Hi, the national post is putting out a tender for its sorting halls, and I want us to bid with our own six-axis robot arm. It moves stacked letter trays between conveyors and roll cages, in all shifts, behind a fence. Gripper and load together weigh 50 kg, with their centre up to 150 mm in front of the tool face and 100 mm off its axis. The halls are already drawn for a reach of 2061 mm, from the upright axis to the wrist centre, and for an arm bolted to the floor that works all the way round its base. They want at least 150°/s on the three big axes, 200°/s on the wrist axes, and trays put back within ±0.2 mm.

Their grippers fit an ISO 9409-1-80-6-M8 tool face, and need two 8 mm air lines and a signal cable brought up the arm. Our control cabinet stays as it is: it feeds the arm 200 V three-phase, and the average demand mustn't pass 4 kW. Some halls are upstairs, so keep the arm under 650 kg. Expect paper dust and splashes (IP54) and 5 to 40 °C. Their own fitters do the routine service on site, and they lose points for us if taught positions are lost when they do.

Plan on 1,500 a year, counting other customers. Price is half of the tender's score, so the arm without its cabinet should cost us no more than 15,000 euros to make. We're a casting and machining shop with an assembly hall. We can't grind gear teeth, and there's no money for a machine that does.

The designer's answer:

## What 50 kg asks of each axis

I name the axes from the floor up: S (upright), L (shoulder), U (elbow), R (forearm roll), B (wrist bend), T (tool turn). The shoulder stands 145 mm ahead of S, the lower arm is 870 long, and the wrist centre lies 1,025 ahead of U and 210 above it. So the reach is 145 + 870 + √(210² + 1025²) = 2,061 mm. The tool face is 175 past the wrist centre, which puts the load's centre 325 past it and, being 100 off the axis, 340 from it.

The load weighs 490 N. The arm's own shares are estimates, to be weighed.

| Axis | Worst need, N m | Drive, rated / peak | Reducer, rated |
|---|---|---|---|
| S | 50 × 2.40² = 288 kg m², to 150°/s in 0.5 s: 1,510, plus about 1,200 for the arm, in short bursts under the peak | 2,000 / 4,900 | 2,000 |
| L | 490 × 2.26 = 1,110, plus 1,460 | 2,700 / 8,000 | 4,400 |
| U | 490 × 1.39 = 680, plus 320 | 1,000 / 2,700 | 1,100 |
| R, B | 490 × 0.34 = 167, plus about 10 | 350, 340 / 900, 850 | 400, 350 |
| T | 490 × 0.10 = 49 | 200 / 500 | 200 |

U is the tight one: at full stretch it needs all of its 1,000 N m. One more kilogram at the wrist costs about 10 N m, which U doesn't have. This governs everything past the elbow.

## Keeping weight off the elbow

| Question | Chosen | Rejected, and why |
|---|---|---|
| B and T motors | Behind the elbow, driving through the forearm | At the wrist: 2 × 7.5 kg × 9.81 × 1.05 m adds 154 N m, and U needs 1,150 |
| U motor and reducer | On the elbow | At the shoulder, with a parallel link: saves 27 kg × 9.81 × 0.87 m = 230 N m on L, which L can carry, but adds a second long bar with its bearings and limits how far the forearm folds |
| Lower arm | One hollow beam on the right | A fork round the elbow stands in the way of the motors as the forearm swings |
| Teeth | Left as hobbed and hardened | Grinding outside: ten gears an arm, 15,000 a year, against the cost aim |

The beam is cranked outward at mid-height. Its inner side then lies about 175 mm right of the middle plane, past the R motor, whose side is at 152.

## Coarse teeth before fine reducers

Unground teeth need backlash: the quench distorts them by up to 0.1 mm. I put these gears before the reducers, where the ratio shrinks their play. S has 30:96 teeth and then 35:1. Its 0.20 mm of backlash at a radius of 120 becomes 0.20 / 120 / 35 = 0.000048 rad, or 0.11 mm at the load. That takes over a quarter of a ±0.2 mm band if a place is approached from both sides, so the reducers' own lost motion matters.

The three wrist motors are the same 0.9 kW type. Their spur stages share one centre distance of 87 mm, with wheels of 68 (T), 80 (B) and 86 teeth (R) from rear to front. Each pinion can therefore pass the wheels behind its own as its motor goes in.

B runs through a tube in the forearm, and T through a shaft inside that tube. At the wrist a mitre pair turns B's drive to its reducer. T's passes a mitre pair, three spur gears in the fork's left cheek and a second mitre pair. With 43:1 and 51:1 in the last reducers, the gears before them carry only 25 N m (B) and 12.3 N m (T) at the peak.

The forearm is aluminium and the shafts are steel. Over the T shaft's 825 mm and 35 K they part by 825 × 11.5e-6 × 35 = 0.33 mm, so the shafts are located at the elbow and slide in splines at the wrist.

The forearm tube is 99 across with a 7 mm wall. B's peak of 850 N m alone gives 850,000 / 43,500 = 20 MPa. Fatigue under the whole load, with notches, is still to be worked out, first in the wrist head's neck: 70 high at its milled root, with a 56 bore. At rest, R's main bearings see 490 × 1.14 = 560 N m from the load and about 200 from the arm, against 1,600.

## Iron below, aluminium above

| Pieces | Material | Process |
|---|---|---|
| Base | Cast iron | Sand cast, milled |
| Turret, lower arm | Ductile iron | Sand cast, milled |
| Elbow housing, wrist head, wrist body | Aluminium A356 | Sand cast, milled |
| Gear case cover, forearm, round cheek, wrist gear cover | Aluminium A356 | Gravity die cast, milled |
| Roll hub | Aluminium 6061-T6 | Turned |
| Pinions and spur gears | 16MnCr5 | Turned, hobbed, case-hardened, bores ground |
| Long shafts, spindles, cross shafts | 42CrMo4 | Turned, keyed, ground |
| Tool flange, sleeves, idler stud, lever bush | Steel C45 | Turned |
| Cable tube | Steel S235 | Turned |
| Brackets, zero blocks, port cover, stop lever | Steel S355 | Laser cut, some bent |
| Connector panel, floor plate | Steel S235 | Laser cut |
| Battery board | FR4 | Etched, soldered |

Iron is cheap and stiff, and L can carry it in the lower arm. At 1,500 a year a steel die pays for simple shapes. The housings with rooms opening on several sides stay in sand with cores. Most machined faces carry 3 mm of stock. Motors, reducers, mitre gears, bearings and seals are bought.

## Fifteen leads and a full turn

Six power cables, six encoder cables, the signal cable and two air hoses rise through the hollow S axis in a tube of 60 bore. Two rubber clamps, one in the base and one in the tube's top, keep the twist between them. From there the harness runs outside, in saddles. Routing it inside L and U would need hollow reducers there too, and a damaged lead would mean opening joints. The wrist motors sit before R, so no motor lead passes R, and R and T can turn ±360° without stops. The gripper's lines end at a bracket on the elbow; beyond it there are only threads for clips.

If the base's cable room were open to the floor, splashes could reach the battery board and the 200 V contacts behind the panel. A 2 mm steel plate, screwed on from below, closes it, and a rubber gasket in a step round the box's mouth seals the connector panel. Beside the step the panel lies on the milled rim, metal on metal, which keeps its earth.

A fixed stop would cost S part of its turn. Instead, a dog under the turret meets a lever that swings 14° each way, and the stops act at ±182°. Threads in the turret's rim take extra dogs where a cell needs a shorter swing.

## Building and servicing it

1. Base with its floor plate, S reducer with cable tube, turret, S motor.
2. L reducer, lower arm, L motor; then the elbow housing with the U reducer, and the U motor.
3. On benches: the gear case cover with the R reducer and drive tube, and the whole wrist with its mitre gears shimmed. The T shaft goes into the elbow housing, the cover, the roll hub and the forearm follow, and the wrist slides onto the splines as one unit.
4. Wrist motors, grease, brackets, harness, gasket, connector panel.

The leads have slack behind the panel, so it comes back for a battery change with everything plugged in. The battery board needs a second socket, not in the model yet, to take the new pack before the old one is pulled, so the encoders keep their count. After a motor change, a pin through two reamed holes finds each axis's zero.

## Check against the brief

| Target | Verdict |
|---|---|
| 50 kg, centre 150 mm ahead | To be tested: on estimated weights, at full stretch, U needs all of its 1,000 N m and L 2,570 of 2,700. If the parts weigh more, U needs a stronger motor, and above 1,100 N m a stronger reducer too |
| All shifts | Not shown: the life of gears, bearings and reducers must be worked out |
| Reach 2061 mm | Met |
| All round the base | Met, ±180°. The load on the eight M20 floor bolts is to be worked out, also for upstairs |
| 150 and 200°/s | Met: 178 and 250 at the slowest. T's motor is the fastest, 60 × 51 × 68/48 = 4,335 rpm of 4,500, or about 4,450 while R and B turn too |
| ±0.2 mm | To be tested, after summing all axes' play and the reducers' lost motion |
| Tool face | Met: six M8 on 80, recess 50, pin 8 |
| Air and signal lines | Met as far as the elbow; the run on to the tool, and the turn it leaves R and T, must be drawn |
| 200 V, 4 kW average | Voltage met; demand to be tested on the tray cycle. Check that the cabinet's drives give S and L 85 A peaks and can correct B and T. Brakes hold the arm while it waits |
| Under 650 kg | To be weighed: about 550 expected with harness and grease |
| IP54 | To be tested for motors, sockets, grease rooms and the base's cable room, whose floor plate still needs a gasket |
| 5 to 40 °C | To be tested; the splines take up the growth |
| Service without re-teaching | Open until the second battery socket is in. A changed motor needs its axis zeroed: 0.01 mm of play at S's pin, 205 out, is 0.12 mm at the load, so the pins' fits must be settled |
| 1,500 a year | To be tested: the processes suit it, but the shop's capacity isn't worked out |
| 15,000 euros | Not costed; quotes are needed before the bid. Served by iron castings, unground teeth, one wrist motor type and dies for four castings |

Weak spots still open: a load centred any further out than the brief's overloads U when it is held at full stretch. The harness bends tightest at the shoulder with L fully back, and its life there is to be tested; if it's short, that loop must grow. The controller must be set to correct B and T whenever R turns, and T whenever B does: B's motor follows R by 80/36 of its angle, and T's follows R and B by 68/48 of theirs. Without this, 90° of R would turn B by 90 / 43 = 2.1°.

design.py (build123d, millimetres) builds the pieces and their assembly, and ends with product, the parts list, where each made piece names the folder of its shop programs. Its other words: bodies: what moves as one, the first standing still; joins: how the copies of a body hold; joints: a tree, each at 0 in the pose drawn; flexible: thin and springy; stops: copies that meet at the end of a range; couples: gears, screws, belts and cables; followers: pushed along until they touch; cables: drawn only; order: each copy with the way it comes from, and how far; show: about six seconds of the product at work; stands: false if it is held, hung or bolted down; mounted: what a wall, door or bench holds; pushed: stays until it is moved on; yearly: how many are made in a year; spec: the ratings, loads, sizes and flows of such a product; drives: what moves each axis; tools: tool points with their payload; unit: two parts of one bought reducer or screw; tolerances: datums, sizes and fits that matter, by piece. Part 1 of 5:

FILE: design.py
"""Six-axis handling robot for 50 kg, reach 2061 mm (axes S, L, U, R, B, T)."""
import math
from collections import namedtuple
from functools import cache

from build123d import *


# ---------------------------------------------------------------- skeleton
SHOULDER_X, SHOULDER_Z = 145, 540
ARM_LENGTH = 870
ELBOW_RISE = 210
FOREARM_REACH = 1025
FLANGE_REACH = 175
POSE = {"S": 32, "L": -20, "U": 20, "R": 0, "B": 90, "T": 0}
RANGE = {"S": (-180, 180), "L": (-90, 135), "U": (-206, 80), "R": (-360, 360), "B": (-125, 125), "T": (-360, 360)}

# Each link's frame has x forward, y to the robot's left and z up while all axes stand at zero.
BASE = Rot(0, 0, -90)
TURRET = BASE * Rot(0, 0, POSE["S"])
SHOULDER = (SHOULDER_X, 0, SHOULDER_Z)
ARM = TURRET * Pos(SHOULDER) * Rot(0, POSE["L"], 0)
ARM_TOP = (0, 0, ARM_LENGTH)
ELBOW = ARM * Pos(ARM_TOP) * Rot(0, POSE["U"], 0)
ROLL_AXIS = (0, 0, ELBOW_RISE)
NOSE = ELBOW * Pos(ROLL_AXIS)
FOREARM = NOSE * Rot(POSE["R"], 0, 0)
HEAD = FOREARM * Pos(FOREARM_REACH, 0, 0)
WRIST = HEAD * Rot(0, POSE["B"], 0)
FRONT, REAR, LEFT, RIGHT, UP, DOWN = (Vector(v) for v in [(1, 0, 0), (-1, 0, 0), (0, 1, 0), (0, -1, 0), (0, 0, 1), (0, 0, -1)])
ORIGIN = (0, 0, 0)

# ---------------------------------------------------------------- shop sizes
STOCK = 3  # on the cast faces that are machined
DRAFT = 2
LEAD_IN = 0.8
PLAY = 0.04  # a pilot is so much smaller than its seat
PRESS = 0.012  # a seat grips its bearing by so much: the middle of M6
SHRINK = {15: 0.016, 26: 0.026, 45: 0.045}  # a gear goes on hot; its bore is so much under size
SLIP = 0.01  # a pinion has so much more bore than its motor's shaft
K5, RING_BORE = 0.006, 0.005  # a ground seat is so much over size (the middle of k5), and a bearing's bore so much under (the middle of ISO 492)
RELIEF = 0.1  # and a long shaft between its seats so much smaller
FLOAT, BOND = 0.01, 0.02  # the play in the seat of a bearing's ring that floats, and of one that is set with retaining compound
END_PLAY = 0.1  # of a shaft between its shoulders and circlips
PAD_CORNER, FACED_CORNER = 10, 31.5  # what an end mill and the face mill leave
Metric = namedtuple("Metric", "pitch clearance head seat key")
METRIC = {3: Metric(0.5, 3.4, 5.5, 6.5, 2.5), 4: Metric(0.7, 4.5, 7, 8, 3), 5: Metric(0.8, 5.5, 8.5, 10, 4), 6: Metric(1, 6.6, 10, 11, 5),
          8: Metric(1.25, 9, 13, 15, 6), 10: Metric(1.5, 11, 16, 18, 8), 12: Metric(1.75, 13.5, 18, 20, 10), 16: Metric(2, 17.5, 24, 26, 14)}
PLUG_THREAD, PLUG_PITCH, PLUG_LENGTH, PLUG_PROUD = 10, 1, 8, 2  # grease plugs M10x1 taper, DIN 906: they seal in the thread, with sealant, and need no seat
WASHER = {4: (4.3, 9, 0.8), 6: (6.4, 11, 1.6), 8: (8.4, 15, 1.6)}  # ISO 7089 for M4; the others ISO 7092, hardened

# ---------------------------------------------------------------- base
FOOT_TOP, FOOT_RELIEF = 30, 6
FOOT_QUARTER = [(206, 80, 90), (230, 128, 14), (230, 188, 34), (188, 228, 34), (98, 228, 22), (70, 216, 60)]
FLOOR_HOLE, FLOOR_HOLES = 22, [(192.5, 160), (115, 200)]  # for M20, in each quarter
BASE_TOP, BASE_TOP_R, BASE_FOOT_R, BASE_WALL = 182, 183, 200, 14
BASE_DECK, DECK_HOLE = (113, 125), 74  # the bottom of the S grease room
FLOOR_PINS, FLOOR_PIN_D = [(160, 200), (-160, -200)], 16  # for two dowels in the foundation
FOOT_PAD = ((222, 128, 7), (233, 186, 25))  # the foot is set against a stop with this
BASE_RIB, BASE_RIB_WIDTH = [(150, 16), (226, 16), (203, 168, 8), (150, 168)], 28
BOX_REAR, BOX_HALF, BOX_BOTTOM, BOX_TOP = -375, 128, 22, 195
BOX_MOUTH = (110, 42, 178)  # half width, bottom, top
BOX_PAD, BOX_HOLES_X, BOX_HOLES_Y = ((-368, 100, 185), (-292, 122, 199)), (-358, -304), 111  # two pads on top, each with two M6, for a hood over the plugs
LEVER_PIVOT, LEVER_LENGTH, LEVER_WIDTH, LEVER_THICK, LEVER_SEAT, LEVER_SWING = -345, 142, 24, 12, 214, 14
LEVER_BLOCK = ((-276, 41, 185), (-232, 88, 228))
PANEL_THICK, PANEL_HOLE, CLAMP_SLOT = 4, 6, 10  # the wide holes and the slots take up the scatter of the casting
PANEL_STEP, GASKET_WIDTH, GASKET_THICK = (0, 109.5, 228, 145), 4, 2.5  # a step round the box's mouth takes the panel's gasket; beside it the panel lies on the milled rim
FLOOR_SEAT, FLOOR_PLATE_R, FLOOR_PLATE_THICK = 9, 197, 2  # the plate that closes the cable room seats so high that its screws' heads clear the floor

# ---------------------------------------------------------------- turret
PLATE_BOTTOM, CARRIER_BOSS_R = 243, 160
PLATE_CENTRE, PLATE_R, RIM_BOTTOM, RIM_TOP = (-24, 6), 208, 247, 275
WINGS = [(90, -176), (183, -181, 30), (183, 0), (176, 0), (176, 226, 30), (90, 226)]  # they brace the front fork pads
DECK_TOP, DECK_Y, DECK_CONE = 322, (-154, 224), (152, 134)
DECK_POCKET = [(-24, 170, 10), (44, 162, 60), (92, 138, 10), (92, 206, 10), (-24, 206, 10)]  # from below
FORK_PADS, FORK_PAD_HALF, FORK_PAD_Y, FORK_HOLES_Z = (92, -150), 19, (-205, 250), (262, 302)
GEAR_ROOM_R, GEAR_ROOM_TOP, DECK_ROOM_R, DECK_WALL, PINION_FLOOR = 127, 280, 100, 16, 253.5  # as cast, 4.5 or more from the gears
RING_R, RING_RIGHT, RING_LEFT = 188, -34, 42
NECK = [(50, RIM_BOTTOM), (180, RIM_BOTTOM), (180, 420), (50, 420)]
NECK_POCKET = [(70, 266, 8), (188, 266, 12), (192, 344, 12), (70, 344, 12)]
# The skirt carries the ring's rim on under the L motor: it narrows toward the left, slants back, and runs into the round prow that stands on the plate.
PROW_CENTRE, PROW_R, PROW_STEP = (45, 40), 182, 4
SKIRT_LEFT, SKIRT_WALL, SKIRT_SLANT, SKIRT_TAPER, SKIRT_BEND = 160, 20, 43, 8, 150
SKIRT_RIM = [(RING_LEFT, 760), (RING_LEFT, 530, 50), (SKIRT_LEFT, 408, 14), (SKIRT_LEFT, 330, 60), (186, 268), (186, 200), (300, 200), (300, 760)]
SHELF, SHELF_Z = [(110, 30), (246, 30), (232, 150), (212, 150), (190, 72, 70), (110, 54, 6)], (390, 404)
TOP_LUG, TOP_LUG_Y = [(26, 170), (26, 232, 8), (60, 238, 10), (74, 226, 10), (116, 228, 8), (116, 130)], (2, 22)
# The lower arm's lug meets these at L +145 and -91.5, and the dog lays the stop lever against its blocks at S +-182.
FRONT_STOP, REAR_STOP, STOPS_LEFT = [(196, 258), (262, 298, 6), (231, 340, 10), (228, 370), (196, 370)], [(-10, 440), (-118, 490, 6), (-118, 509, 6), (-10, 509)], (-4, -2)
DOG_R, DOG_D, DOG_BOTTOM = 208, 26, 215
LIMIT_HOLES_R, LIMIT_HOLES = 190, (172, 242, 258, 319, 335)  # M12 through the plate's rim, for the user's dogs that shorten the range of S
S_MOTOR_ANGLE, S_MOTOR_FACE, PINION_ROOM_R = 121, 442, 47
PEDESTAL_HALF, PEDESTAL_FLANGE, PEDESTAL_RIB, PEDESTAL_PANEL = 76, (88, 28), 12, (54, 72, 14)  # two sunk panels a side: width, height and depth
S_BEARING_AT, S_BEARING_SEAT = 289, (284, 312)  # the bearing over the S pinion's teeth
L_MOTOR_FACE, L_MOTOR_TURN = 62, 20
BAR_X, BAR_SEAT, BAR_POSTS = -190, 342, (-27, -62)  # the harness bar, on a lobe of the deck
BAR_LOBE = [(-169, 8, 10), (-206, 4, 16), (-206, -80, 16), (-169, -92, 10)]
CABLE_TUBE_D, CABLE_TUBE_BORE, CABLE_TUBE_FLANGE, CABLE_TUBE_BOTTOM = 70, 60, (100, 6), 110

# ---------------------------------------------------------------- lower arm
# The beam's flank (x, height), and its inner and outer side (y, height): it is cranked outward at mid-height, and slants back to the top hub.
BEAM_FLANK = [(160, -10), (94, 330, 500), (82, 520, 600), (107, 850, 300), (107, 900)]
BEAM_INNER = [(-78, -10), (-84, 286, 90), (-174, 510, 90), (-196, 735, 60), (-125, 900)]
BEAM_OUTER = [(-170, -10), (-224, 190, 200), (-230, 368, 70), (-278, 474, 70), (-295, 760, 45), (-200, 900)]
BEAM_CORNERS = (38, 28)  # outer and inner
BEAM_WALL, BEAM_HOLLOW = 10, (100, 756)
HUB_RIB, HUB_RIB_R = ((150, -140, 4), (74, -166, 340)), (30, 14)  # from the low hub along each flank
LOW_HUB = [(0, -62), (183, -62, 4), (182, -112, 60), (171, -158, 60), (160, -182, 8), (0, -182)]
LOW_SHROUD_R, LOW_DISH_FLOOR = 163, -152
LOW_DISH = [(0, LOW_DISH_FLOOR), (136, LOW_DISH_FLOOR, 8), (143, -182), (150, -260), (0, -260)]
TOP_SHROUD_R, TOP_HUB_BACK, TOP_DISH_FLOOR = 106, -152, -206
TOP_HUB = [(0, TOP_HUB_BACK), (116, TOP_HUB_BACK, 3), (116, -186, 10), (92, TOP_DISH_FLOOR, 10), (0, TOP_DISH_FLOOR)]
SCOOP, SCOOP_RIM = [(0, -100), (78, -100), (97, -300), (0, -300)], 10
MOUTH, MOUTH_FLOOR = (0, -243, 130, 42, 18), 745  # the beam's hollow opens into the scoop
TOP_NOTCHES, TOP_NOTCH_AT, TOP_NOTCH_D, TOP_NOTCH_FLOOR = (15, 135), 112, 44, -184
L_RELIEF_R, U_RELIEF_R = 78, 40
U_PLUG_R, U_PLUG_ANGLE = 56, 90
SIDE_OPENINGS, SIDE_OPENING_D = [(-128, 320), (-212, 596)], 68  # as cast: the core's tapered prints leave them
ARM_LUG = ((-25, -110, 205), (42, -14, 272))
RIM_BOSSES, RIM_BOSS_R, RIM_BOSS_FACE = (9, -52, -113, -174), 149, -188
# The elbow's buffer meets these two degrees beyond each end of U.
U_STOP_PADS, U_STOP_Y = [[(92, 820), (70, 768), (117, 772, 4), (108, 814, 4)], [(26, 765), (26, 708, 4), (-18, 708, 4), (-18, 765)]], (-214, -160)
LOW_BRACKET_Y, TOP_BRACKET_Y = -245, -293
LOW_BRACKET_SCREWS = [(x, z) for x in (-34, 34) for z in (180, 300)]
TOP_BRACKET_SCREWS = [(x, z) for x in (-38, 38) for z in (574, 650)]

# ---------------------------------------------------------------- elbow
U_RING = [(0, -130), (131, -130, 2), (131, -84, 10), (106, -82, 3), (103, -66, 4), (0, -66)]
U_MOTOR_FACE = -50
WRIST_MOTOR_FACE, WRIST_MOTOR_ANGLES = 70, {"R": 180, "B": 57, "T": -57}
CASE_R, CASE_ROOM_R, CASE_FLOOR, CASE_FRONT = 127, 100, 85, 160
PINION_BORES = {"R": (54, 85), "B": (60, 62), "T": (78, 45)}  # diameter and depth
GUSSET = [(-92, -38), (26, -38, 12), (96, 100, 20), (84, 150), (-92, 150)]
GUSSET_X = (76, 122)
GUSSET_POCKET = [(88, -20, 10), (111, -20, 10), (111, 78, 10), (88, 78, 10)]
# Behind the guard the ring's web widens, and runs on up the gear case into the R motor's pad and the side pad
RING_WEB, RING_WEB_Y = [(20, 100), (100, 20), (125, 30), (119, 96, 60), (134, 132, 60), (130, 200), (75, 200), (75, 130, 12), (20, 122)], (-126, -86)
RING_WEB_ROOT = 4  # the fillet where it meets the gear case and the motor's pad
CHIN, CHIN_Y = [(20, -20), (116, -20), (110, -83, 44), (20, -83)], (-90, -4)
# Four posts carry a frame that is open to the front: a rail along each side, and a bridge that hangs out over the motors.
POSTS_X, POST_OUTER, REAR_POST_INNER, FRONT_POST_INNER = ((72, 94), (138, 160)), 80, 56, 38
POST_FOOT, POST_TOP, RAIL_BOTTOM, BRIDGE_REAR, BRIDGE_BOTTOM = 280, 393, 384, 32, 368
POST_HOLES_X, POST_HOLES_Y = (43, 149), 67
U_ZERO_LUG = [(-8, -101), (-8, -160, 6), (32, -156, 6), (34, -96)]
U_RING_LUG = [(-112, 60), (-92, 122, 8), (-62, 134, 8), (-20, 120), (-20, 60)]
BUFFER_AT, BUFFER_SEAT, BUFFER_D, BUFFER_LENGTH = (96, 115), -156, 28, 28
STOP_PIN, STOP_BOSS_D = (20, 90), 38  # the buffer is a sleeve on a hardened pin
STOP_PIN_PRESS = 0.03  # its hole is reamed so much under size, and grips it also when the housing is warm
SIDE_PAD_Y, LEFT_PAD_Y = -135, 132
COVER_RIM, COVER_FACE, COVER_NOSE_R, COVER_CIRCLE_R, COVER_PILOT_D = 170, 232, 89, 117, 208

# ---------------------------------------------------------------- forearm and wrist
HUB_FRONT, HUB_R, HUB_CAVITY_D = 352, 78, 108
FOREARM_END, FOREARM_R, FOREARM_WALL, FOREARM_FLARE_END, FOREARM_FLANGE = 880, 49.5, 7, 515, 16
END_SPIGOT_D, END_SPIGOT = 72, 6
FOREARM_PADS, RIB_PAD = [(566, 632, 55), (782, 872, 56), (562, 624, -55)], (364, 402, 79)  # from, to, height
# The core hollows the lower pad, which no riser feeds, to the tube's wall. The pocket's floor and mouth: height, from, to, half width and corner
PAD_POCKET, PAD_POCKET_ROOT = [(-48, 565, 618, 18, 5), (-30, 547, 623, 28, 12)], 3
HEAD_DRUM_R, HEAD_NECK_R, HEAD_RIGHT, HEAD_LEFT, HEAD_FLANGE_R, HEAD_PORT_FACE = 54, 36, -64, 54, 78, 45
HEAD_DRUM_EDGE = 12  # the drum's left edge is cast round, and so clears the fillet in the fork
FORK_COLLAR_D, FORK_COLLAR = 50, HEAD_LEFT + 0.5  # a faced collar in the fork stops the inner ring of the head's bearing
HEAD_ROOM_D, HEAD_PORT_D = 76, 20
HEAD_CHANNEL, DRIVER_GROOVE = (31, 33), (7, 31.5)  # half width and floor; width and floor: a straight driver reaches the wrist's screws along these
# The neck is round above and below, where the screws are, and has a cheek on each side that runs out to the flange's rim. Its roots are milled with the seats, to R3
NECK_CHEEK, NECK_CHEEK_R, NECK_ROOT_R, NECK_SLOPE = 27, 44, 35, 36
CHEEK_R, CHEEK_RING, CHEEK_FACE, CHEEK_FACE_R, CHEEK_BORE, CHEEK_CIRCLE_R = 97, (-86, -66), -120, 59, 164, 89
GEAR_BOX = [(-45, -43, 16), (130, -43, 16), (130, 43, 16), (-45, 43, 16)]
GEAR_BOX_INNER, GEAR_BOX_FLOOR, GEAR_BOX_RIM, GEAR_BOX_OUTER = 56, 68, 86, 102
# The yoke is one fork: the corners of its cheek (x, z), the flank by which that narrows to the gear box (y, z), and the floor of its gap (x, y).
YOKE_CORNERS, YOKE_FLANK, YOKE_FLOOR = [(92, 76, 6), (110, 30, 30)], [(-63, 100), (-56, 43, 30)], [(82, CHEEK_RING[1], 3.5), (88, GEAR_BOX_INNER, 12)]
SLEEVE_D, SLEEVE_NOSE, SLEEVE_FLANGE, IDLER_FOOT_D = 45, 33, (65, 5), 12
SLEEVE_TAP, SLEEVE_DRILL = 8, 9.4  # the depths of the holes for the sleeves' screws, under which the gear box's floor stays shut
T_SEAT, T_HOUSING_R, MITRE_HOUSING_R = 126, 67, 30
T_PAD_X, T_PAD_Y, T_PAD_TOP = (104, 124), (-11, 36), 68  # it carries the grease plug, and a screw for the user's clip
TOOL_FLANGE_D, TOOL_CIRCLE, TOOL_RECESS, TOOL_PIN = 100, 80, (50, 6), 8  # ISO 9409-1-80-6-M8

# Each axis is zeroed by a pin through two reamed holes, one on each of its links; L stands at L_ZERO_ANGLE for it, the others at 0. The pins are tools.
# The three blocks are screwed tight with the pin in, at the works' calibration
S_ZERO_AT, S_ZERO_BOSS, L_ZERO_R, L_ZERO_ANGLE, U_ZERO_AT = (-195, 62), 210, 217, 12, (14, -145)
R_ZERO_AT, B_ZERO_AT, T_ZERO_AT = 298, -68, (166, -11)  # the T block and its cap stay behind the tool flange's face
ZERO_PIN, ZERO_CAP = {"S": 10, "L": 10, "U": 8, "R": 6, "B": 6, "T": 6}, (15, 4)

# ---------------------------------------------------------------- drives
# backlash: what each gear's teeth are thinned by. A mesh of hardened teeth has 0.14 to 0.2: the quench takes up to 0.1 of it, and the seats' positions about 0.04.
Gear = namedtuple("Gear", "module teeth width backlash")
S_PINION, S_WHEEL = Gear(2.5, 30, 17, 0.14), Gear(2.5, 96, 15, 0.06)
# The rear wheels grow toward the front, so that each pinion passes the wheels behind its own.
REAR_PINION = {axis: Gear(1.5, teeth, 14, 0.09) for axis, teeth in [("R", 30), ("B", 36), ("T", 48)]}
REAR_CENTRES = 87
REAR_WHEEL = {axis: Gear(gear.module, round(2 * REAR_CENTRES / gear.module) - gear.teeth, 12, gear.backlash) for axis, gear in REAR_PINION.items()}
WRIST_SPUR = Gear(2, 22, 10, 0.07)
B_MITRE, T_MITRE = Gear(2, 26, 7, 0.04), Gear(2, 20, 8, 0.04)
B_SPLINE, T_SPLINE = Gear(0.7, 40, 18, 0.014), Gear(0.7, 19, 18, 0.014)
SEAT_POSITION, MOTOR_POSITION = 0.05, 0.06  # the zones in which the seats that set the centres of a mesh lie: those of bearings and reducers, and the milled ones of motors
SPLINE_PLAY, HOB_ROOM, CHIP_ROOM = 0.02, 9, 4  # on each flank; the neck behind a spline; the undercut behind a socket's teeth or a blind keyway
S_CENTRES = S_PINION.module * (S_PINION.teeth + S_WHEEL.teeth) / 2
IDLER_AT = WRIST_SPUR.module * WRIST_SPUR.teeth
LOWER_SHAFT_AT = 2 * IDLER_AT
S_WHEEL_AT, REAR_WHEEL_AT, WRIST_SPUR_AT = 260, {"T": 88, "B": 114, "R": 140}, 82
B_HUB_END, R_HUB = 148, (150, 176)  # the B gear's hub reaches into the R gear, and runs there in a bearing of its own
# From the apex to a mitre gear's circlip, and to the bearing or shoulder that takes its thrust. The shim behind each gear is chosen to set its mesh,
# and a second one, under the circlip, makes the two up to 2 x SHIM: so the gear is held at every setting.
B_MITRE_FRONT, B_MITRE_BACK, B_CROSS_MITRE_BACK, T_MITRE_FRONT, T_MITRE_BACK, SHIM = 23, 65, 57, 16, 33, 0.5
# Most of the wrist's ratio lies in its reducers, so that the gears before them carry 25 N m (B) and 12.3 N m (T) at the peak, and their backlash hardly shows.
RATIO = {"S": 35, "L": 135, "U": 141, "R": 29, "B": 43, "T": 51}
SHAFT_D, TUBE_D, TUBE_BORE, TUBE_NOSE_D, B_SHAFT_D, R_INPUT_D = 15, 30, 17.2, 26, 25, 45
SHAFT_BEARING_AT, HUB_BEARING_AT, HUB_WEB, R_NOSE_BEARING_AT = 77, 262, 280, 156
SHAFT_FROM, SHAFT_TO, TUBE_FROM, TUBE_TO = 74, FOREARM_REACH - 123, 125, FOREARM_REACH - 152
CROSS_SHAFT_FROM, CROSS_SHAFT_TO, B_INPUT_END = 13, 95, 20
# The wrist's input, from the apex rearward: its sleeve, and the bearings and ends of the two spindles in it.
INPUT_SLEEVE_D, INPUT_FLANGE_AT = 56, FOREARM_REACH - FOREARM_END
MITRE_ROOM_END = 16  # from the apex: so far the rooms of both B mitre gears are bored, in line with their seats
B_SPINDLE_BEARING_AT, B_SPINDLE_END, T_SPINDLE_BEARING_AT, T_SPINDLE_END = 130, 171, 85, 140
# DIN 6885, the low pattern on the hollow shafts. depth: in the shaft; play: a hub's keyway is broached so much over the size of its key, which is h9.
# The hubs of the two large motors slide on with the fit D10, and their end screws clamp them.
Key = namedtuple("Key", "width height depth play", defaults=(0.01,))
KEY = {15: Key(5, 5, 3), 19: Key(6, 6, 3.5), 25: Key(8, 5, 3.1), 26: Key(8, 5, 3.1), 35: Key(10, 8, 5, 0.08), 45: Key(8, 5, 3.1)}
SHORT_KEY, LONG_KEY = 14, 22
T_GEAR_KEY, B_GEAR_KEY, B_MITRE_KEY, B_CROSS_KEY, T_MITRE_KEY, SPUR_KEY = 100, 136.5, 52.5, 40, 24.5, 83
Circlip = namedtuple("Circlip", "groove thick outside")  # DIN 471
CIRCLIP = {15: Circlip(14.3, 1, 19), 25: Circlip(23.9, 1.2, 30), 30: Circlip(28.6, 1.5, 36)}
SnapRing = namedtuple("SnapRing", "groove thick inside gap")
IDLER_RING = SnapRing(28.8, 1.2, 25.3, 3)  # SB 28: a ring for bores that has no lugs, and so clears the circlip on the idler's stud
SHIM_RING = {15: 21, 25: 35}  # DIN 988
Bearing = namedtuple("Bearing", "bore outside width")
B6002, B6005, B6011, B6803, B6807 = Bearing(15, 32, 9), Bearing(25, 47, 12), Bearing(55, 90, 18), Bearing(17, 26, 5), Bearing(35, 47, 7)
B6702, B6808, B6902, B6906, B6909 = Bearing(15, 21, 4), Bearing(40, 52, 7), Bearing(15, 28, 7), Bearing(30, 47, 9), Bearing(45, 68, 12)
STEADY_DEPTH, STEADY_SEAT_D = 180, B6702.outside + BOND  # a sealed bearing, on the floor of a reamed seat in the tube's front end, keeps the T shaft from whirling below 7500 rpm
# The grease rooms end at lip seals, and the forearm between them is dry.
Seal = namedtuple("Seal", "shaft outside width")
DECK_SEAL, HUB_SEAL, TUBE_SEAL = Seal(CABLE_TUBE_D, 85, 7), Seal(TUBE_D, 47, 7), Seal(SHAFT_D, 21, 3)
B_SPINDLE_SEAL, T_SPINDLE_SEAL, FORK_SEAL = Seal(38, 50, 7), Seal(20, 26, 4), Seal(SLEEVE_D, 60, 7)

# A motor with a size under "square" has a plain square body of that size; the others have a ribbed one, and a round brake with fins.
Motor = namedtuple("Motor", "flange thick length circle screw spigot shaft shaft_length rotor cap square", defaults=(0,))
S_SERVO = Motor(174, 18, 250, 200, 12, 114.3, 35, 55, 92, 84, square=152)
L_SERVO = Motor(180, 18, 240, 200, 12, 114.3, 35, 55, 92, 96)
U_SERVO = Motor(130, 12, 190, 145, 8, 110, 19, 40, 64, 84)
WRIST_SERVO = Motor(130, 12, 200, 145, 8, 110, 19, 28, 60, 84)
MOTOR_SPIGOT, BRAKE_LENGTH, ENCODER_LENGTH = 5, 44, 32

# A reducer lies along z, from the face that seats (z = 0) toward its output. Diameters, the z where each part ends, and the bores and the cord of the O-rings in carrier and case.
Reducer = namedtuple("Reducer", "pilot_d pilot flange_d flange body_d body carrier_d output seal_d o_ring case_ring cord", defaults=(2.5,))
S_REDUCER = Reducer(312, 45, 366, 31, 318, 48, 296, 66, 310, 287, 316)
L_REDUCER = Reducer(310, 31, 363, 26, 310, 89, 276, 109, 298, 160, 314)
U_REDUCER = Reducer(204, 22, 248, 20, 204, 52, 180, 68, 196, 165, 207)
R_REDUCER = Reducer(128, 38, 170, 16, 134, 22, 112, 28, 126, 60, 134)
B_REDUCER = Reducer(HEAD_ROOM_D, 6, 148, 20, 0, 0, 114, 42, 0, 106, 140, 1.5)  # the room in the cheek is wet, so both O-rings lie outside their screws
T_REDUCER = Reducer(92, 5, 134, 13, 108, 33, 88, 37, 100, 48, 100)
L_SEAT, U_SEAT = -6, -108
L_OUTPUT, U_OUTPUT, S_OUTPUT = L_SEAT - L_REDUCER.output, U_SEAT - U_REDUCER.output, BASE_TOP + S_REDUCER.output
R_OUTPUT, B_OUTPUT, T_OUTPUT = COVER_FACE + R_REDUCER.output, HEAD_RIGHT - B_REDUCER.output, T_SEAT + T_REDUCER.output
REGISTER = 5  # so deep a link sits on its reducer's carrier

# ---------------------------------------------------------------- harness and its brackets
HOSE_D, SADDLE_D, SADDLE_SPAN, SADDLE_WIDTH, SADDLE_THICK = 55, 56, 80, 34, 2
BRACKET_THICK, GUARD_THICK = 6, 4
BEND_R = {BRACKET_THICK: 14, GUARD_THICK: 8}
LOW_SADDLE_Z, TOP_SADDLE_Z, BAR_SADDLE_Y = 215, 496, -226
PAD_LENGTH, TIE_AT = 90, 22  # a rubber pad lines each saddle outside the base, with a tie on each side
GUARD_SADDLE_AT, GUARD_SADDLE_LEAN = (-282, 148), 33  # this saddle ends the elbow's loop, behind the guard
# The harness is clamped in the base and at the top of the cable tube, and twists only between the two
BASE_SADDLE_X, BASE_SADDLE_Z, BUSH_BORE, TUBE_INSERT_LENGTH = -175, 50, 54, 40
CLAMP_LUG = ((-235, 70, 72), (-213, 120, 106))  # one on each wall of the connector box carries the saddle's bracket
SLACK_AT, SLACK_R = (-281, 80, 138), 36  # behind the panel each lead bows aside, so that the panel comes 110 back for a change of battery
# The leads in the harness: diameter and place in the bundle. Power and encoder of S, L, U, R, B and T, the user's cable, and two air hoses
LEADS = [(12, (17.5, 10.5)), (6, (7, 19)), (12, (17.5, -10.5)), (6, (7, -19)), (9, (5.8, 5.8)), (6, (11.5, 0)), (9, (5.8, -5.8)), (6, (-11.5, 0)),
         (9, (-5.8, 5.8)), (6, (-11.5, 11.5)), (9, (-5.8, -5.8)), (6, (-11.5, -11.5)), (7, (0, 0)), (8, (0, 12.5)), (8, (0, -12.5))]
ARM_LEADS = LEADS[4:]  # those that go on past the turret
LOW_BRACKET = [(-76, 100, 6), (78, 100, 6), (66, 268, 10), (81, 286, 8), (76, 321, 10), (-76, 321, 10), (-81, 286, 8), (-66, 268, 10)]
TOP_BRACKET = [(-70, 474, 6), (70, 474, 6), (60, 548, 8), (80, 564, 12), (72, 596, 12), (58, 612, 8), (54, 688, 6), (-54, 688, 6), (-58, 612, 8), (-72, 596, 12), (-80, 564, 12), (-60, 548, 8)]
GUARD_X, GUARD_FOLD = 245, ((-402, 32), (-330, 172))
GUARD = [GUARD_FOLD[0], (-366, 30, 12), (-332, 90, 20), (-313, 105, 14), (-160, 103, 4), (-133, 161, 4), (-186, 204, 8), (-280, 208, 8), GUARD_FOLD[1]]
GUIDE = [(66, 385), (66, 352), (72, 352), (72, 298, 5), (78, 283, 5), (119, 283, 5), (119, 349, 6), (173, 349, 10), (212, 304, 5), (238, 337, 5), (210, 367, 20), (176, 385, 30)]
BOARD_SIZE, BOARD_AT, BOARD_HOLES, BOARD_STANDOFF, BOARD_SOCKET_X = (64, 40), (0, 150), (56, 32), 8, 20


# ================================================================ drawing helpers
AXES = {"x": FRONT, "y": LEFT, "z": UP}
SKEW = Vector(0.3, 0.5, 0.8)  # lies along no axis


def outline(corners):
    """A face in XY from corners (u, v) or (u, v, radius)."""
    points, runs = [Vector(c[0], c[1]) for c in corners], []
    for i, (corner, p) in enumerate(zip(corners, points)):
        back, on = (points[i - 1] - p).normalized(), (points[(i + 1) % len(points)] - p).normalized()
        if len(corner) == 2:
            runs.append([p])
            continue
        half = math.radians(back.get_angle(on)) / 2
        reach, rise = corner[2] / math.tan(half), corner[2] / math.sin(half) - corner[2]
        runs.append([p + back * reach, p + (back + on).normalized() * rise, p + on * reach])
    edges = [Edge.make_three_point_arc(*run) for run in runs if len(run) == 3]
    edges += [Edge.make_line(a[-1], b[0]) for a, b in zip(runs, runs[1:] + runs[:1]) if (a[-1] - b[0]).length > 1e-6]
    face = Face(Wire.combine(edges)[0])
    return face if face.normal_at().Z > 0 else -face


def across(axis, at, centre=ORIGIN):
    """The sketch plane across an axis; its coordinates are the other two, in the order x, y, z."""
    plane = {"x": Plane.YZ, "y": Plane.XZ, "z": Plane.XY}[axis]
    return Plane(Vector(centre) + AXES[axis] * at, plane.x_dir, plane.z_dir)


def point(axis, at, u, v):
    return across(axis, at).from_local_coords((u, v))


def circle_of(axis, at, r, angles, centre=ORIGIN):
    return [Vector(centre) + point(axis, at, *polar(r, a)) for a in angles]


def polar(r, angle):
    return r * math.cos(math.radians(angle)), r * math.sin(math.radians(angle))


def evenly(count, start=0):
    return [start + 360 / count * i for i in range(count)]


def groups(middles, offsets):
    return [m + o for m in middles for o in offsets]


def mount(origin, z_dir, x_dir):
    return Plane(origin, x_dir, z_dir).location


def spun(axis, profile, centre=ORIGIN):
    """A solid of revolution from corners (radius, along the axis)."""
    radial = {"x": Vector(0, -1, -0.1), "y": Vector(-0.1, 0, -1), "z": Vector(-1, 0.1, 0)}[axis]
    return Solid.revolve(Plane(centre, radial, radial.cross(AXES[axis])) * outline(profile), 360, Axis(centre, AXES[axis]))


def slab(axis, start, end, corners, edge=0, centre=ORIGIN):
    """An outline drawn out along an axis, with all sharp edges rounded by edge."""
    solid = Solid.extrude(across(axis, start, centre) * outline(corners), AXES[axis] * (end - start))
    return solid.fillet(edge, solid.edges()) if edge else solid


def block(low, high, edge=3):
    low, high = [min(p) for p in zip(low, high)], [max(p) for p in zip(low, high)]
    solid = Solid.make_box(*(b - a for a, b in zip(low, high)), Plane(low))
    return solid.fillet(edge, solid.edges()) if edge else solid


def rod(at, way, d, length):
    return Solid.make_cylinder(d / 2, length, Plane(at, z_dir=way))


def boss(at, way, d, length, edge=2):
    """A cast boss whose top lies at a point and looks along way; it widens by the draft."""
    foot = d / 2 + length * math.tan(math.radians(DRAFT))
    return Plane(at, z_dir=way) * spun("z", [(0, -length), (foot, -length), (d / 2, 0, edge), (0, 0)])


def ring(inside, outside, start, end):
    return spun("z", [(inside / 2, start), (outside / 2, start), (outside / 2, end), (inside / 2, end)])


def both_sides(half):
    """An outline from the corners on one side of u = 0."""
    return half + [(-u, *rest) for u, *rest in half[::-1]]


def above_and_below(half):
    """An outline from the corners on one side of v = 0."""
    return half + [(u, -v, *r) for u, v, *r in half[::-1]]


def square(half, r=0, u=0, v=0):
    return [(u + a * half, v + b * half, r)[:3 if r else 2] for a, b in [(-1, -1), (1, -1), (1, 1), (-1, 1)]]


def oblong(u, v, width, height, r=2):
    return [(u + a * width / 2, v + b * height / 2, r) for a, b in [(-1, -1), (1, -1), (1, 1), (-1, 1)]]


# ================================================================ machined features
# A cut is taken along "way", which points out of the work. It reaches depth below its points and above over them.
# inner: the diameter that is open already (or that stays, inside a facing). A pad is d by inner, d along "along".
Cut = namedtuple("Cut", "kind way points d depth above inner pitch drill along corner floor", defaults=(0, 0, 0, 0, 0, None, 0, ()))


def facing(way, at, d, inner=0, above=STOCK + 1):
    return Cut("face", way, [Vector(at)], d, 0, above, inner)


def pilot_r(d):
    return (d - PLAY) / 2


def spigot(way, at, d, outside, height):
    """A shoulder at a point, and the pilot that stands on it."""
    return Cut("spigot", way, [Vector(at)], outside, 0, height, 2 * pilot_r(d))


def bore(way, at, d, depth, inner=0):
    return Cut("bore", way, at if isinstance(at, list) else [Vector(at)], d, depth, 0, inner)


def seat(way, at, d, depth, inner=0):
    """A bore H7 with a lead-in."""
    return bore(way, at, d, depth, inner)._replace(kind="seat")


def pad(way, at, length, width, along, above=STOCK + 1, corner=PAD_CORNER):
    return Cut("pad", way, [Vector(at)], length, 0, above, width, along=along, corner=corner)


def trough(way, points, along, floor, width, above, corner=3):
    """What a ball mill leaves that follows a floor, given by its corners (along, height)."""
    return Cut("trough", way, points, floor[-1][0] - floor[0][0], 0, above, width, along=along, corner=corner, floor=floor)


def back_faces(way, points, d, width):
    """Seats behind a flange, which a disc cutter reaches from the rim; the points are the middles of the disc."""
    return Cut("back", way, points, d, width)


def holes(way, points, d, depth):
    return Cut("hole", way, points, d, depth)


def reamed(way, points, d, depth, beyond=1):
    """A hole H7. The drill goes so far beyond the reamer; in a jig a bottoming reamer follows it to the floor."""
    return Cut("ream", way, points, d, depth, drill=depth + beyond)


def spot_faces(way, points, d, above):
    return Cut("spot", way, points, d, 0, above)


def taps(way, points, size, depth, drill=0, pitch=0):
    pitch = pitch or METRIC[size].pitch
    return Cut("tap", way, points, size, depth, pitch=pitch, drill=drill or math.ceil(depth + 2 * pitch))


def grease_ports(way, points, depth, above):
    return [spot_faces(way, points, 18, above), taps(way, points, PLUG_THREAD, PLUG_LENGTH + 2, depth, PLUG_PITCH)]


def removed(cuts):
    """The solids that the cuts take away."""
    for cut in cuts:
        r = cut.d / 2
        if cut.kind == "pad":
            tool = slab("z", 0, cut.above, oblong(0, 0, cut.d, cut.inner, cut.corner))
        elif cut.kind == "trough":
            tool = slab("y", -cut.inner / 2, cut.inner / 2, [*cut.floor, (r, cut.above), (-r, cut.above)])
            tool = tool.fillet(cut.corner, [e for e in tool.edges() if abs(e.center().Y) > 1 and abs(e.center().X) < r - 0.1 and e.center().Z < cut.above - 0.1])
        elif cut.kind == "face":
            tool = ring(cut.inner, cut.d, 0, cut.above)
        elif cut.kind == "spigot":
            k = cut.inner / 2
            tool = spun("z", [(k, 0), (r, 0), (r, cut.above + 1), (k - LEAD_IN - 1, cut.above + 1), (k, cut.above - LEAD_IN)])
        elif cut.kind == "seat":
            tool = spun("z", [(0, -cut.depth), (r, -cut.depth), (r, -LEAD_IN), (r + LEAD_IN, 0), (0, 0)])
        elif cut.kind == "tap":
            k = r - cut.pitch / 2
            core = [(0, -cut.drill), (k, -cut.drill), (k, -cut.depth)] if cut.drill > cut.depth else [(0, -cut.depth)]
            tool = spun("z", [*core, (r, -cut.depth), (r, 0), (0, 0)])
        elif cut.kind == "ream" and cut.drill > cut.depth:
            tool = spun("z", [(0, -cut.drill), (r - 0.15, -cut.drill), (r - 0.15, -cut.depth), (r, -cut.depth), (r, 0), (0, 0)])
        else:
            tool = ring(0, cut.d, -cut.depth, cut.above)
        yield from (mount(p, cut.way, cut.along or cut.way.cross(SKEW)) * tool for p in cut.points)


def creases(part, inside=True):
    """The sharp inside corners of the part that is being built, or its sharp outside edges."""
    seen, found = {}, ShapeList()
    for face in part.faces():
        for edge in face.edges():
            if edge in seen:
                middle = edge @ 0.5
                turn = face.normal_at(middle).cross(seen[edge].normal_at(middle)).dot(edge % 0.5)
                found += [edge] * ((-turn if inside else turn) > 0.05)
            seen[edge] = face
    return found.sort_by(Axis(ORIGIN, SKEW))


def brows(part):
    return creases(part, inside=False)


def near(value):
    return value - 1, value + 1


def within(edges, **spans):
    """The edges whose middles lie between two values of x, y or z."""
    return [edge for edge in edges if all(low <= edge.center().dot(AXES[axis]) <= high for axis, (low, high) in spans.items())]


def blend(part, shapes, r, **spans):
    """Joins shapes to the part that is being built, with a fillet where they meet it."""
    old = [edge @ 0.5 for edge in creases(part)]
    add(shapes)
    fillet([edge for edge in within(creases(part), **spans) if edge @ 0.5 not in old], r)


def machine(cuts):
    """Takes the cuts from the part that is being built; those that lie apart are taken together."""
    passes = []
    for tool in removed(cuts):
        box = tool.bounding_box(optimal=False)
        apart = lambda other: any(a > b + 0.1 for low, high in [(box, other), (other, box)] for a, b in zip(low.min, high.max))
        after = max((i + 1 for i, tools in enumerate(passes) if not all(apart(other) for _, other in tools)), default=0)
        passes += [[]] * (after == len(passes))
        passes[after].append((tool, box))
    for tools in passes:
        add([tool for tool, _ in tools], mode=Mode.SUBTRACT)


class Dowel(namedtuple("Dowel", "d length way at diamond", defaults=(False,))):
    """A pin that clocks a joint: it lies half in each piece."""

    def hole(self, side=1, place=Location(), beyond=1):
        way = Vector([round(c, 9) for c in (Location(ORIGIN, place.orientation) * Pos(self.way)).position])
        return reamed(way * side, [(place * Pos(self.at)).position], self.d, self.length / 2 + 0.5, beyond)

class Bolts(namedtuple("Bolts", "size length way points grip")):
    """Socket cap screws: the points are under their heads, way is toward the heads, grip is what they clamp."""

    def clearance(self, sunk=0):
        through = [holes(self.way, self.points, METRIC[self.size].clearance, self.grip + 1)]
        return [spot_faces(self.way, self.points, METRIC[self.size].seat, sunk), *through] if sunk else through

    def tapped(self, through=0):
        """The threads; through: the thickness of a wall that they pass."""
        depth = math.ceil(self.length - self.grip + 1.5 * METRIC[self.size].pitch)
        mouths = [p - self.way * self.grip for p in self.points]
        if through and through < depth + 2 * METRIC[self.size].pitch:
            return [taps(self.way, mouths, self.size, through + 0.5, through + 0.5)]
        return [taps(self.way, mouths, self.size, depth, through and through + 0.5)]

    def from_below(self):
        """The clearance holes, drilled from the joint's face."""
        return [holes(-self.way, [p - self.way * self.grip for p in self.points], METRIC[self.size].clearance, self.grip + 1)]

    def moved(self, place):
        turn = Location(ORIGIN, place.orientation)
        way = Vector([round(c, 9) for c in (turn * Pos(self.way)).position])
        return self._replace(way=way, points=[(place * Pos(p)).position for p in self.points])

    def seen_from(self, place):
        return self.moved(place.inverse())


# ================================================================ turned pieces, teeth and sheet metal
# Steps (diameter, z where it ends) from z = start on, outside and inside; grooves outside and undercuts inside (diameter, from, to).
Turned = namedtuple("Turned", "start outside inside grooves undercuts", defaults=((), ()))
CHAMFER = 0.5


def as_drilled(d):
    return d <= 16 and round(20 * d, 6) % 1 == 0


def contour(start, steps, inside=False):
    """The corners (radius, z) along steps, with a chamfer on each edge, which takes the whole of a low shoulder. A step (d, z, d) is a cone."""
    corners, way = [], 1 if inside else -1
    for i, step in enumerate(steps):
        a, b, z0, z1 = step[0] / 2, step[-1 if len(step) == 3 else 0] / 2, steps[i - 1][1] if i else start, step[1]
        before = steps[i - 1][-1 if len(steps[i - 1]) == 3 else 0] / 2 if i else None
        after = steps[i + 1][0] / 2 if i + 1 < len(steps) else None
        c = 0 if inside and as_drilled(step[0]) else CHAMFER
        rises = [math.inf if beside is None else (beside - r) * way for beside, r in [(before, a), (after, b)]]
        first, last = (rise if rise < 1.8 * c else c for rise in rises)
        corners += [(a + way * first, z0), (a, z0 + c)] if first > 0 else [(a, z0)]
        corners += [(b, z1 - c), (b + way * last, z1)] if last > 0 else [(b, z1)]
    return [p for i, p in enumerate(corners) if not i or math.dist(p, corners[i - 1]) > 1e-6]


def half_section(piece):
    return Plane.XZ * outline(contour(piece.start, piece.outside) + contour(piece.start, piece.inside, True)[::-1])


def tip_d(gear):
    return gear.module * (gear.teeth + 2)


def root_d(gear):
    return gear.module * (gear.teeth - 2.5)


def socket_d(spline):
    """The bore that a spline's socket is broached from; it clears the fillets that the hob leaves."""
    return round(spline.module * (spline.teeth - 1.4), 1)


def flank(gear, r):
    """Half the angle that an involute tooth of 20 degrees fills at a radius."""
    module, teeth, _, backlash = gear
    base = module * teeth / 2 * math.cos(math.radians(20))
    involute = lambda a: math.tan(a) - a
    return math.degrees((math.pi / 2 - backlash / module) / teeth + involute(math.radians(20)) - involute(math.acos(min(base / r, 1))))


def tooth_gaps(gear):
    """The ring of gaps round a spur gear; a tooth points along +x."""
    pitch_r, edges = gear.module * gear.teeth / 2, []
    root, tip = pitch_r - 1.25 * gear.module, pitch_r + gear.module + 0.2
    start = max(root, pitch_r * math.cos(math.radians(20)))
    for a in evenly(gear.teeth):
        side = lambda r, way, a=a: polar(r, a + way * flank(gear, r))
        for way in (-1, 1):
            edges.append(Edge.make_three_point_arc(*(side(r, way) for r in (start, (start + tip) / 2, tip))))
            edges += [Edge.make_line(side(root, way), side(start, way))] if start > root else []
        edges += [Edge.make_line(side(tip, -1), side(tip, 1)), Edge.make_line(side(root, 1), side(root, -1, a + 360 / gear.teeth))]
    return Face(Wire.make_circle(tip + 2), [Wire.combine(edges)[0]])


def socket_outline(spline):
    """The corners of a spline's socket, which the broach cuts."""
    low, high = socket_d(spline) / 2 - 0.1, tip_d(spline) / 2 + 0.15
    radii = [low + (high - low) * k / 4 for k in range(5)]
    side = [(r, flank(spline, r) + math.degrees(SPLINE_PLAY / r)) for r in radii]
    return [polar(r, a + way * half) for a in evenly(spline.teeth) for way in (-1, 1) for r, half in side[::-way]]


def circlip_groove(d, face, way):
    """The groove of a circlip that bears on a face and lies beyond it along way."""
    return CIRCLIP[d].groove, *sorted([face, face + way * (CIRCLIP[d].thick + 0.1)])


def meshed(phase, teeth, toward, mate_teeth):
    """How far a gear is turned to mesh with one that is turned by phase and sees it in the direction toward."""
    return toward + 180 + 180 / mate_teeth - (phase - toward) * teeth / mate_teeth


def key_top(d):
    return d / 2 - KEY[d].depth + KEY[d].height


def keyway(d, start, end):
    """A hub's keyway, toward +x."""
    half = (KEY[d].width + KEY[d].play) / 2
    return block((0, -half, start), (key_top(d) + 0.3, half, end), 0)


def key(d, middle, length, size=None):
    """A parallel key where it lies in a shaft along z, toward +x."""
    width, height, depth, _ = size or KEY[d]
    w = width / 2
    return slab("x", d / 2 - depth, d / 2 - depth + height, [(u, middle + v, w) for u, v in [(-w, -length / 2), (w, -length / 2), (w, length / 2), (-w, length / 2)]])


# A sheet lies from z = 0 to its thickness. A flange starts beyond the edge from a to b, on its left; a positive angle folds up.
Sheet = namedtuple("Sheet", "corners holes flanges", defaults=([], []))
Flange = namedtuple("Flange", "a b angle sheet")


def sheet_face(sheet):
    """Holes are (u, v, d), or the corners of a window."""
    windows = [outline(h).outer_wire() if isinstance(h, list) else Wire.make_circle(h[2] / 2, Plane((h[0], h[1], 0))) for h in sheet.holes]
    return Face(outline(sheet.corners).outer_wire(), windows)


def folded(sheet, thick):
    """The solids of a bent sheet: its faces and the bends between them."""
    solids = [Solid.extrude(sheet_face(sheet), UP * thick)]
    for flange in sheet.flanges:
        edge = Vector(flange.b) - Vector(flange.a)
        start, height = mount(flange.a, UP, edge), thick + BEND_R[thick] if flange.angle > 0 else -BEND_R[thick]
        cut_edge = Plane.XZ * outline([(0, 0), (edge.length, 0), (edge.length, thick), (0, thick)])
        solids.append(start * Solid.revolve(cut_edge, abs(flange.angle), Axis((0, 0, height), FRONT * flange.angle)))
        beyond = start * Pos(0, 0, height) * Rot(flange.angle, 0, 0) * Pos(0, 0, -height)
        solids += [beyond * solid for solid in folded(flange.sheet, thick)]
    return solids


def tab(length, height, r=5):
    return [(0, 0), (length, 0), (length, height, r), (0, height, r)]


# ================================================================ where the units sit, each in the frame of the link that carries it
S_UNIT = mount((0, 0, BASE_TOP), UP, FRONT)
L_UNIT = mount(Vector(SHOULDER) + LEFT * L_SEAT, RIGHT, FRONT)
L_CARRIER = mount((0, L_SEAT, 0), RIGHT, FRONT)
U_UNIT = mount((0, U_SEAT, 0), RIGHT, FRONT)
U_CARRIER = mount((0, U_SEAT, ARM_LENGTH), RIGHT, FRONT)
R_UNIT = mount((COVER_FACE, 0, 0), FRONT, RIGHT)
B_UNIT = mount((0, HEAD_RIGHT, 0), RIGHT, REAR)
T_UNIT = mount((T_SEAT, 0, 0), FRONT, LEFT)
ALONG_FOREARM = mount(ORIGIN, FRONT, RIGHT)

S_MOTOR_AT = point("z", S_MOTOR_FACE, *polar(S_CENTRES, S_MOTOR_ANGLE))
S_MOTOR = mount(S_MOTOR_AT, DOWN, REAR)
S_ROTOR = mount(S_MOTOR_AT, DOWN, polar(1, meshed(0, S_WHEEL.teeth, S_MOTOR_ANGLE, S_PINION.teeth)))
L_MOTOR = mount(Vector(SHOULDER) + LEFT * L_MOTOR_FACE, RIGHT, point("y", 0, *polar(1, -90 - L_MOTOR_TURN)))
U_MOTOR_PLACE = mount((0, U_MOTOR_FACE, 0), RIGHT, REAR)
REAR_MOTOR_AT = {axis: circle_of("x", WRIST_MOTOR_FACE, REAR_CENTRES, [angle], ROLL_AXIS)[0] for axis, angle in WRIST_MOTOR_ANGLES.items()}
REAR_MOTOR = {axis: mount(at, FRONT, UP if axis == "R" else LEFT) for axis, at in REAR_MOTOR_AT.items()}
REAR_ROTOR = {axis: mount(at, FRONT, point("x", 0, *polar(1, meshed(180, REAR_WHEEL[axis].teeth, WRIST_MOTOR_ANGLES[axis], REAR_PINION[axis].teeth))))
              for axis, at in REAR_MOTOR_AT.items()}

# The gears of the wrist are turned so that a tooth meets a gap. A mitre gear's z points away from its apex, its x toward its mate.
B_INPUT_TURN = Rot(0, 0, 180 / B_MITRE.teeth)
CROSS_PHASE = 180 - POSE["B"] + 180 / T_MITRE.teeth
IDLER_PHASE = meshed(CROSS_PHASE, WRIST_SPUR.teeth, 0, WRIST_SPUR.teeth)
LOWER_PHASE = meshed(IDLER_PHASE, WRIST_SPUR.teeth, 0, WRIST_SPUR.teeth)
T_INPUT_TURN = Rot(0, 0, 180 / T_MITRE.teeth - LOWER_PHASE)
SLEEVES = [mount((x, 0, 0), LEFT, FRONT) for x in (0, LOWER_SHAFT_AT)]
CROSS_SHAFTS = [SLEEVES[0] * Rot(0, 0, CROSS_PHASE), SLEEVES[1] * Rot(0, 0, LOWER_PHASE)]
IDLER = mount((IDLER_AT, 0, 0), LEFT, FRONT)
WRIST_INPUT = mount(ORIGIN, REAR, RIGHT)

PANEL = mount((BOX_REAR, 0, 0), REAR, RIGHT)
LEVER = mount((LEVER_PIVOT, 0, LEVER_SEAT), UP, FRONT)
BAR = mount((BAR_X, 0, BAR_SEAT), UP, FRONT)
BAR_SADDLE = mount((BAR_X, BAR_SADDLE_Y, BAR_SEAT + BRACKET_THICK), UP, LEFT)
BASE_SADDLE = mount((BASE_SADDLE_X, 0, BASE_SADDLE_Z), UP, LEFT)
GUARD_SADDLE = mount((GUARD_X, *GUARD_SADDLE_AT), REAR, point("x", 0, *polar(1, -GUARD_SADDLE_LEAN)))
ARM_SADDLES = [mount((0, y - BRACKET_THICK, z), RIGHT, FRONT) for y, z in [(LOW_BRACKET_Y, LOW_SADDLE_Z), (TOP_BRACKET_Y, TOP_SADDLE_Z)]]
USER_BRACKET = mount((0, LEFT_PAD_Y, 0), LEFT, REAR)
BOARD = PANEL * mount((*BOARD_AT, -BOARD_STANDOFF), DOWN, FRONT)
BUFFER = mount(point("y", BUFFER_SEAT, *BUFFER_AT), RIGHT, FRONT)


def motor_bolts(motor, place, length):
    return Bolts(motor.screw, length, DOWN, circle_of("z", -motor.thick, motor.circle / 2, evenly(4, 45)), motor.thick).moved(place)


def on_plane(axis, at, spots):
    return [point(axis, at, u, v) for u, v in spots]


def saddle_bolts(place, plate=BRACKET_THICK):
    return Bolts(6, SADDLE_THICK + plate, UP, on_plane("z", SADDLE_THICK, [(-SADDLE_SPAN / 2, 0), (SADDLE_SPAN / 2, 0)]), SADDLE_THICK).moved(place)


# ---------------------------------------------------------------- screws
S_CASE_BOLTS = Bolts(12, 50, UP, circle_of("z", BASE_TOP + S_REDUCER.flange, 170, evenly(12, 15)), S_REDUCER.flange)
TURRET_BOLTS = Bolts(12, 90, UP, circle_of("z", DECK_TOP - 4, 136, [*range(170, 295, 10), *range(46, 83, 9)]), DECK_TOP - 4 - S_OUTPUT)
CABLE_TUBE_SEAT = BASE_TOP - S_REDUCER.pilot + 2
TUBE_BOLTS = Bolts(5, 16, DOWN, circle_of("z", CABLE_TUBE_SEAT - CABLE_TUBE_FLANGE[1], 43, evenly(3)), CABLE_TUBE_FLANGE[1])
S_MOTOR_BOLTS, L_MOTOR_BOLTS = motor_bolts(S_SERVO, S_MOTOR, 35), motor_bolts(L_SERVO, L_MOTOR, 35)
L_CASE_BOLTS = Bolts(12, 50, RIGHT, circle_of("y", L_SEAT - L_REDUCER.flange, 168, evenly(16, 11.25), SHOULDER), L_REDUCER.flange)
L_CLUSTERS, U_CLUSTERS = evenly(3, 97), evenly(3, 30)
L_INNER_BOLTS = Bolts(16, 45, RIGHT, circle_of("y", LOW_DISH_FLOOR + 16, 93, groups(L_CLUSTERS, (-11, 11))), L_OUTPUT - LOW_DISH_FLOOR - 16)
L_OUTER_BOLTS = Bolts(10, 45, RIGHT, circle_of("y", LOW_DISH_FLOOR + 11, 120, groups(L_CLUSTERS, range(-30, 31, 12))), L_OUTPUT - LOW_DISH_FLOOR - 11)
U_CASE_BOLTS = Bolts(10, 40, RIGHT, circle_of("y", U_SEAT - U_REDUCER.flange, 113, evenly(12)), U_REDUCER.flange)
U_ARM_BOLTS = Bolts(10, 35, RIGHT, circle_of("y", TOP_DISH_FLOOR + 11, 52, groups(U_CLUSTERS, (-11, 11)), ARM_TOP)
                    + circle_of("y", TOP_DISH_FLOOR + 11, 72, groups(U_CLUSTERS, (-24, -8, 8, 24)), ARM_TOP), U_OUTPUT - TOP_DISH_FLOOR - 11)
U_MOTOR_BOLTS = motor_bolts(U_SERVO, U_MOTOR_PLACE, 25)
REAR_MOTOR_BOLTS = {axis: motor_bolts(WRIST_SERVO, place, 25) for axis, place in REAR_MOTOR.items()}
COVER_BOLTS = Bolts(6, 20, FRONT, circle_of("x", COVER_RIM - 1, COVER_CIRCLE_R, evenly(8, 22.5)), COVER_RIM - 1 - CASE_FRONT)
R_CASE_BOLTS = Bolts(6, 25, FRONT, circle_of("x", COVER_FACE + R_REDUCER.flange, 76, evenly(16)), R_REDUCER.flange)
HUB_BOLTS = Bolts(8, 35, FRONT, circle_of("x", HUB_WEB, 43, evenly(12, 15)), HUB_WEB - R_OUTPUT)
# The screws of the forearm and the wrist head have hardened washers on machined, unpainted seats, and thread lock. They are drawn to 24 kN (M8) and 13 kN (M6) at the least.
FOREARM_SEAT, FOREARM_CLUSTERS, SEAT_CUTTER = HUB_FRONT + FOREARM_FLANGE, evenly(4, 45), (50, 4)
FOREARM_BOLTS = Bolts(8, 35, FRONT, circle_of("x", FOREARM_SEAT + WASHER[8][2], 67, groups(FOREARM_CLUSTERS, (-13, 0, 13))), FOREARM_FLANGE + WASHER[8][2])
HEAD_JOINT, HEAD_FLANGE, HEAD_CIRCLE_R, HEAD_PITCH = FOREARM_END - FOREARM_REACH, 16, 43.5, 14.8
HEAD_SEAT = HEAD_JOINT + HEAD_FLANGE
HEAD_BOLTS = Bolts(6, 35, FRONT, circle_of("x", HEAD_SEAT + WASHER[6][2], HEAD_CIRCLE_R, groups((90, 270), [HEAD_PITCH * (k - 2.5) for k in range(6)])), HEAD_FLANGE + WASHER[6][2])
INPUT_BOLTS = Bolts(4, 16, REAR, circle_of("x", HEAD_JOINT - END_SPIGOT, 32, groups((0, 180), (-18, 18))), END_SPIGOT)
B_CASE_BOLTS = Bolts(6, 30, RIGHT, circle_of("y", HEAD_RIGHT - B_REDUCER.flange, 65, evenly(12, 15)), B_REDUCER.flange)
CHEEK_INNER_BOLTS = Bolts(8, 20, RIGHT, circle_of("y", CHEEK_FACE + 7, 47, evenly(16)), B_OUTPUT - CHEEK_FACE - 7)
CHEEK_OUTER_BOLTS = Bolts(6, 20, RIGHT, circle_of("y", CHEEK_RING[0] - 8, CHEEK_CIRCLE_R, evenly(12, 15)), 8)
SLEEVE_BOLTS = Bolts(4, 12, UP, circle_of("z", GEAR_BOX_FLOOR + SLEEVE_FLANGE[1], 28, evenly(4, 45)), SLEEVE_FLANGE[1])
IDLER_BOLT = Bolts(5, 25, LEFT, [Vector(IDLER_AT, GEAR_BOX_FLOOR + 15, 0)], 18)
GEAR_COVER_BOLTS = Bolts(5, 20, LEFT, on_plane("y", GEAR_BOX_OUTER - 5, [(x, s * z) for x, z in [(-33, 31), (IDLER_AT, 35), (119, 32)] for s in (-1, 1)]), GEAR_BOX_OUTER - 5 - GEAR_BOX_RIM)
T_CASE_BOLTS = Bolts(5, 22, FRONT, circle_of("x", T_SEAT + T_REDUCER.flange, 60, groups(evenly(4, 45), (-13, 0, 13))), T_REDUCER.flange)
TOOL_FLANGE_BOLTS = Bolts(6, 16, FRONT, circle_of("x", FLANGE_REACH - 6.5, 33, groups(evenly(4), (-15, 15))), FLANGE_REACH - 6.5 - T_OUTPUT)
PORT_BOLTS = Bolts(4, 8, FRONT, on_plane("x", HEAD_PORT_FACE + 2, [(0, -20), (0, 20)]), 2)
PANEL_BOLTS = Bolts(4, 12, REAR, on_plane("x", BOX_REAR - PANEL_THICK - WASHER[4][2], [(y, z) for y in (-118, 0, 118) for z in (33, 110, 186) if y or z != 110]), PANEL_THICK + WASHER[4][2])
CLAMP_BOLTS = Bolts(6, 16, REAR, on_plane("x", CLAMP_LUG[0][0] - BRACKET_THICK, [(s * 86, 89) for s in (-1, 1)]), BRACKET_THICK)
GUARD_SADDLE_BOLTS = saddle_bolts(GUARD_SADDLE, GUARD_THICK)
LEVER_BOLT = Bolts(10, 30, UP, [Vector(LEVER_PIVOT, 0, LEVER_SEAT + LEVER_THICK + 4.5)], LEVER_THICK + 4.5)
FLOOR_PLATE_BOLTS = Bolts(4, 8, DOWN, circle_of("z", FLOOR_SEAT - FLOOR_PLATE_THICK, 192, evenly(12, 15)), FLOOR_PLATE_THICK)
BAR_BOLTS = Bolts(8, 20, UP, on_plane("z", BAR_SEAT + BRACKET_THICK, [(BAR_X, y) for y in BAR_POSTS]), BRACKET_THICK)
LOW_BRACKET_BOLTS = Bolts(6, 16, RIGHT, on_plane("y", LOW_BRACKET_Y - BRACKET_THICK, LOW_BRACKET_SCREWS), BRACKET_THICK)
TOP_BRACKET_BOLTS = Bolts(6, 16, RIGHT, on_plane("y", TOP_BRACKET_Y - BRACKET_THICK, TOP_BRACKET_SCREWS), BRACKET_THICK)
GUARD_ARM_BOLTS = Bolts(6, 16, RIGHT, on_plane("y", SIDE_PAD_Y - BRACKET_THICK, [(104, 266), (126, 266), (104, 202)]), BRACKET_THICK)
GUARD_BOLTS = Bolts(6, 10, FRONT, on_plane("x", GUARD_X + GUARD_THICK, [(-180, 124), (-180, 152)]), GUARD_THICK)
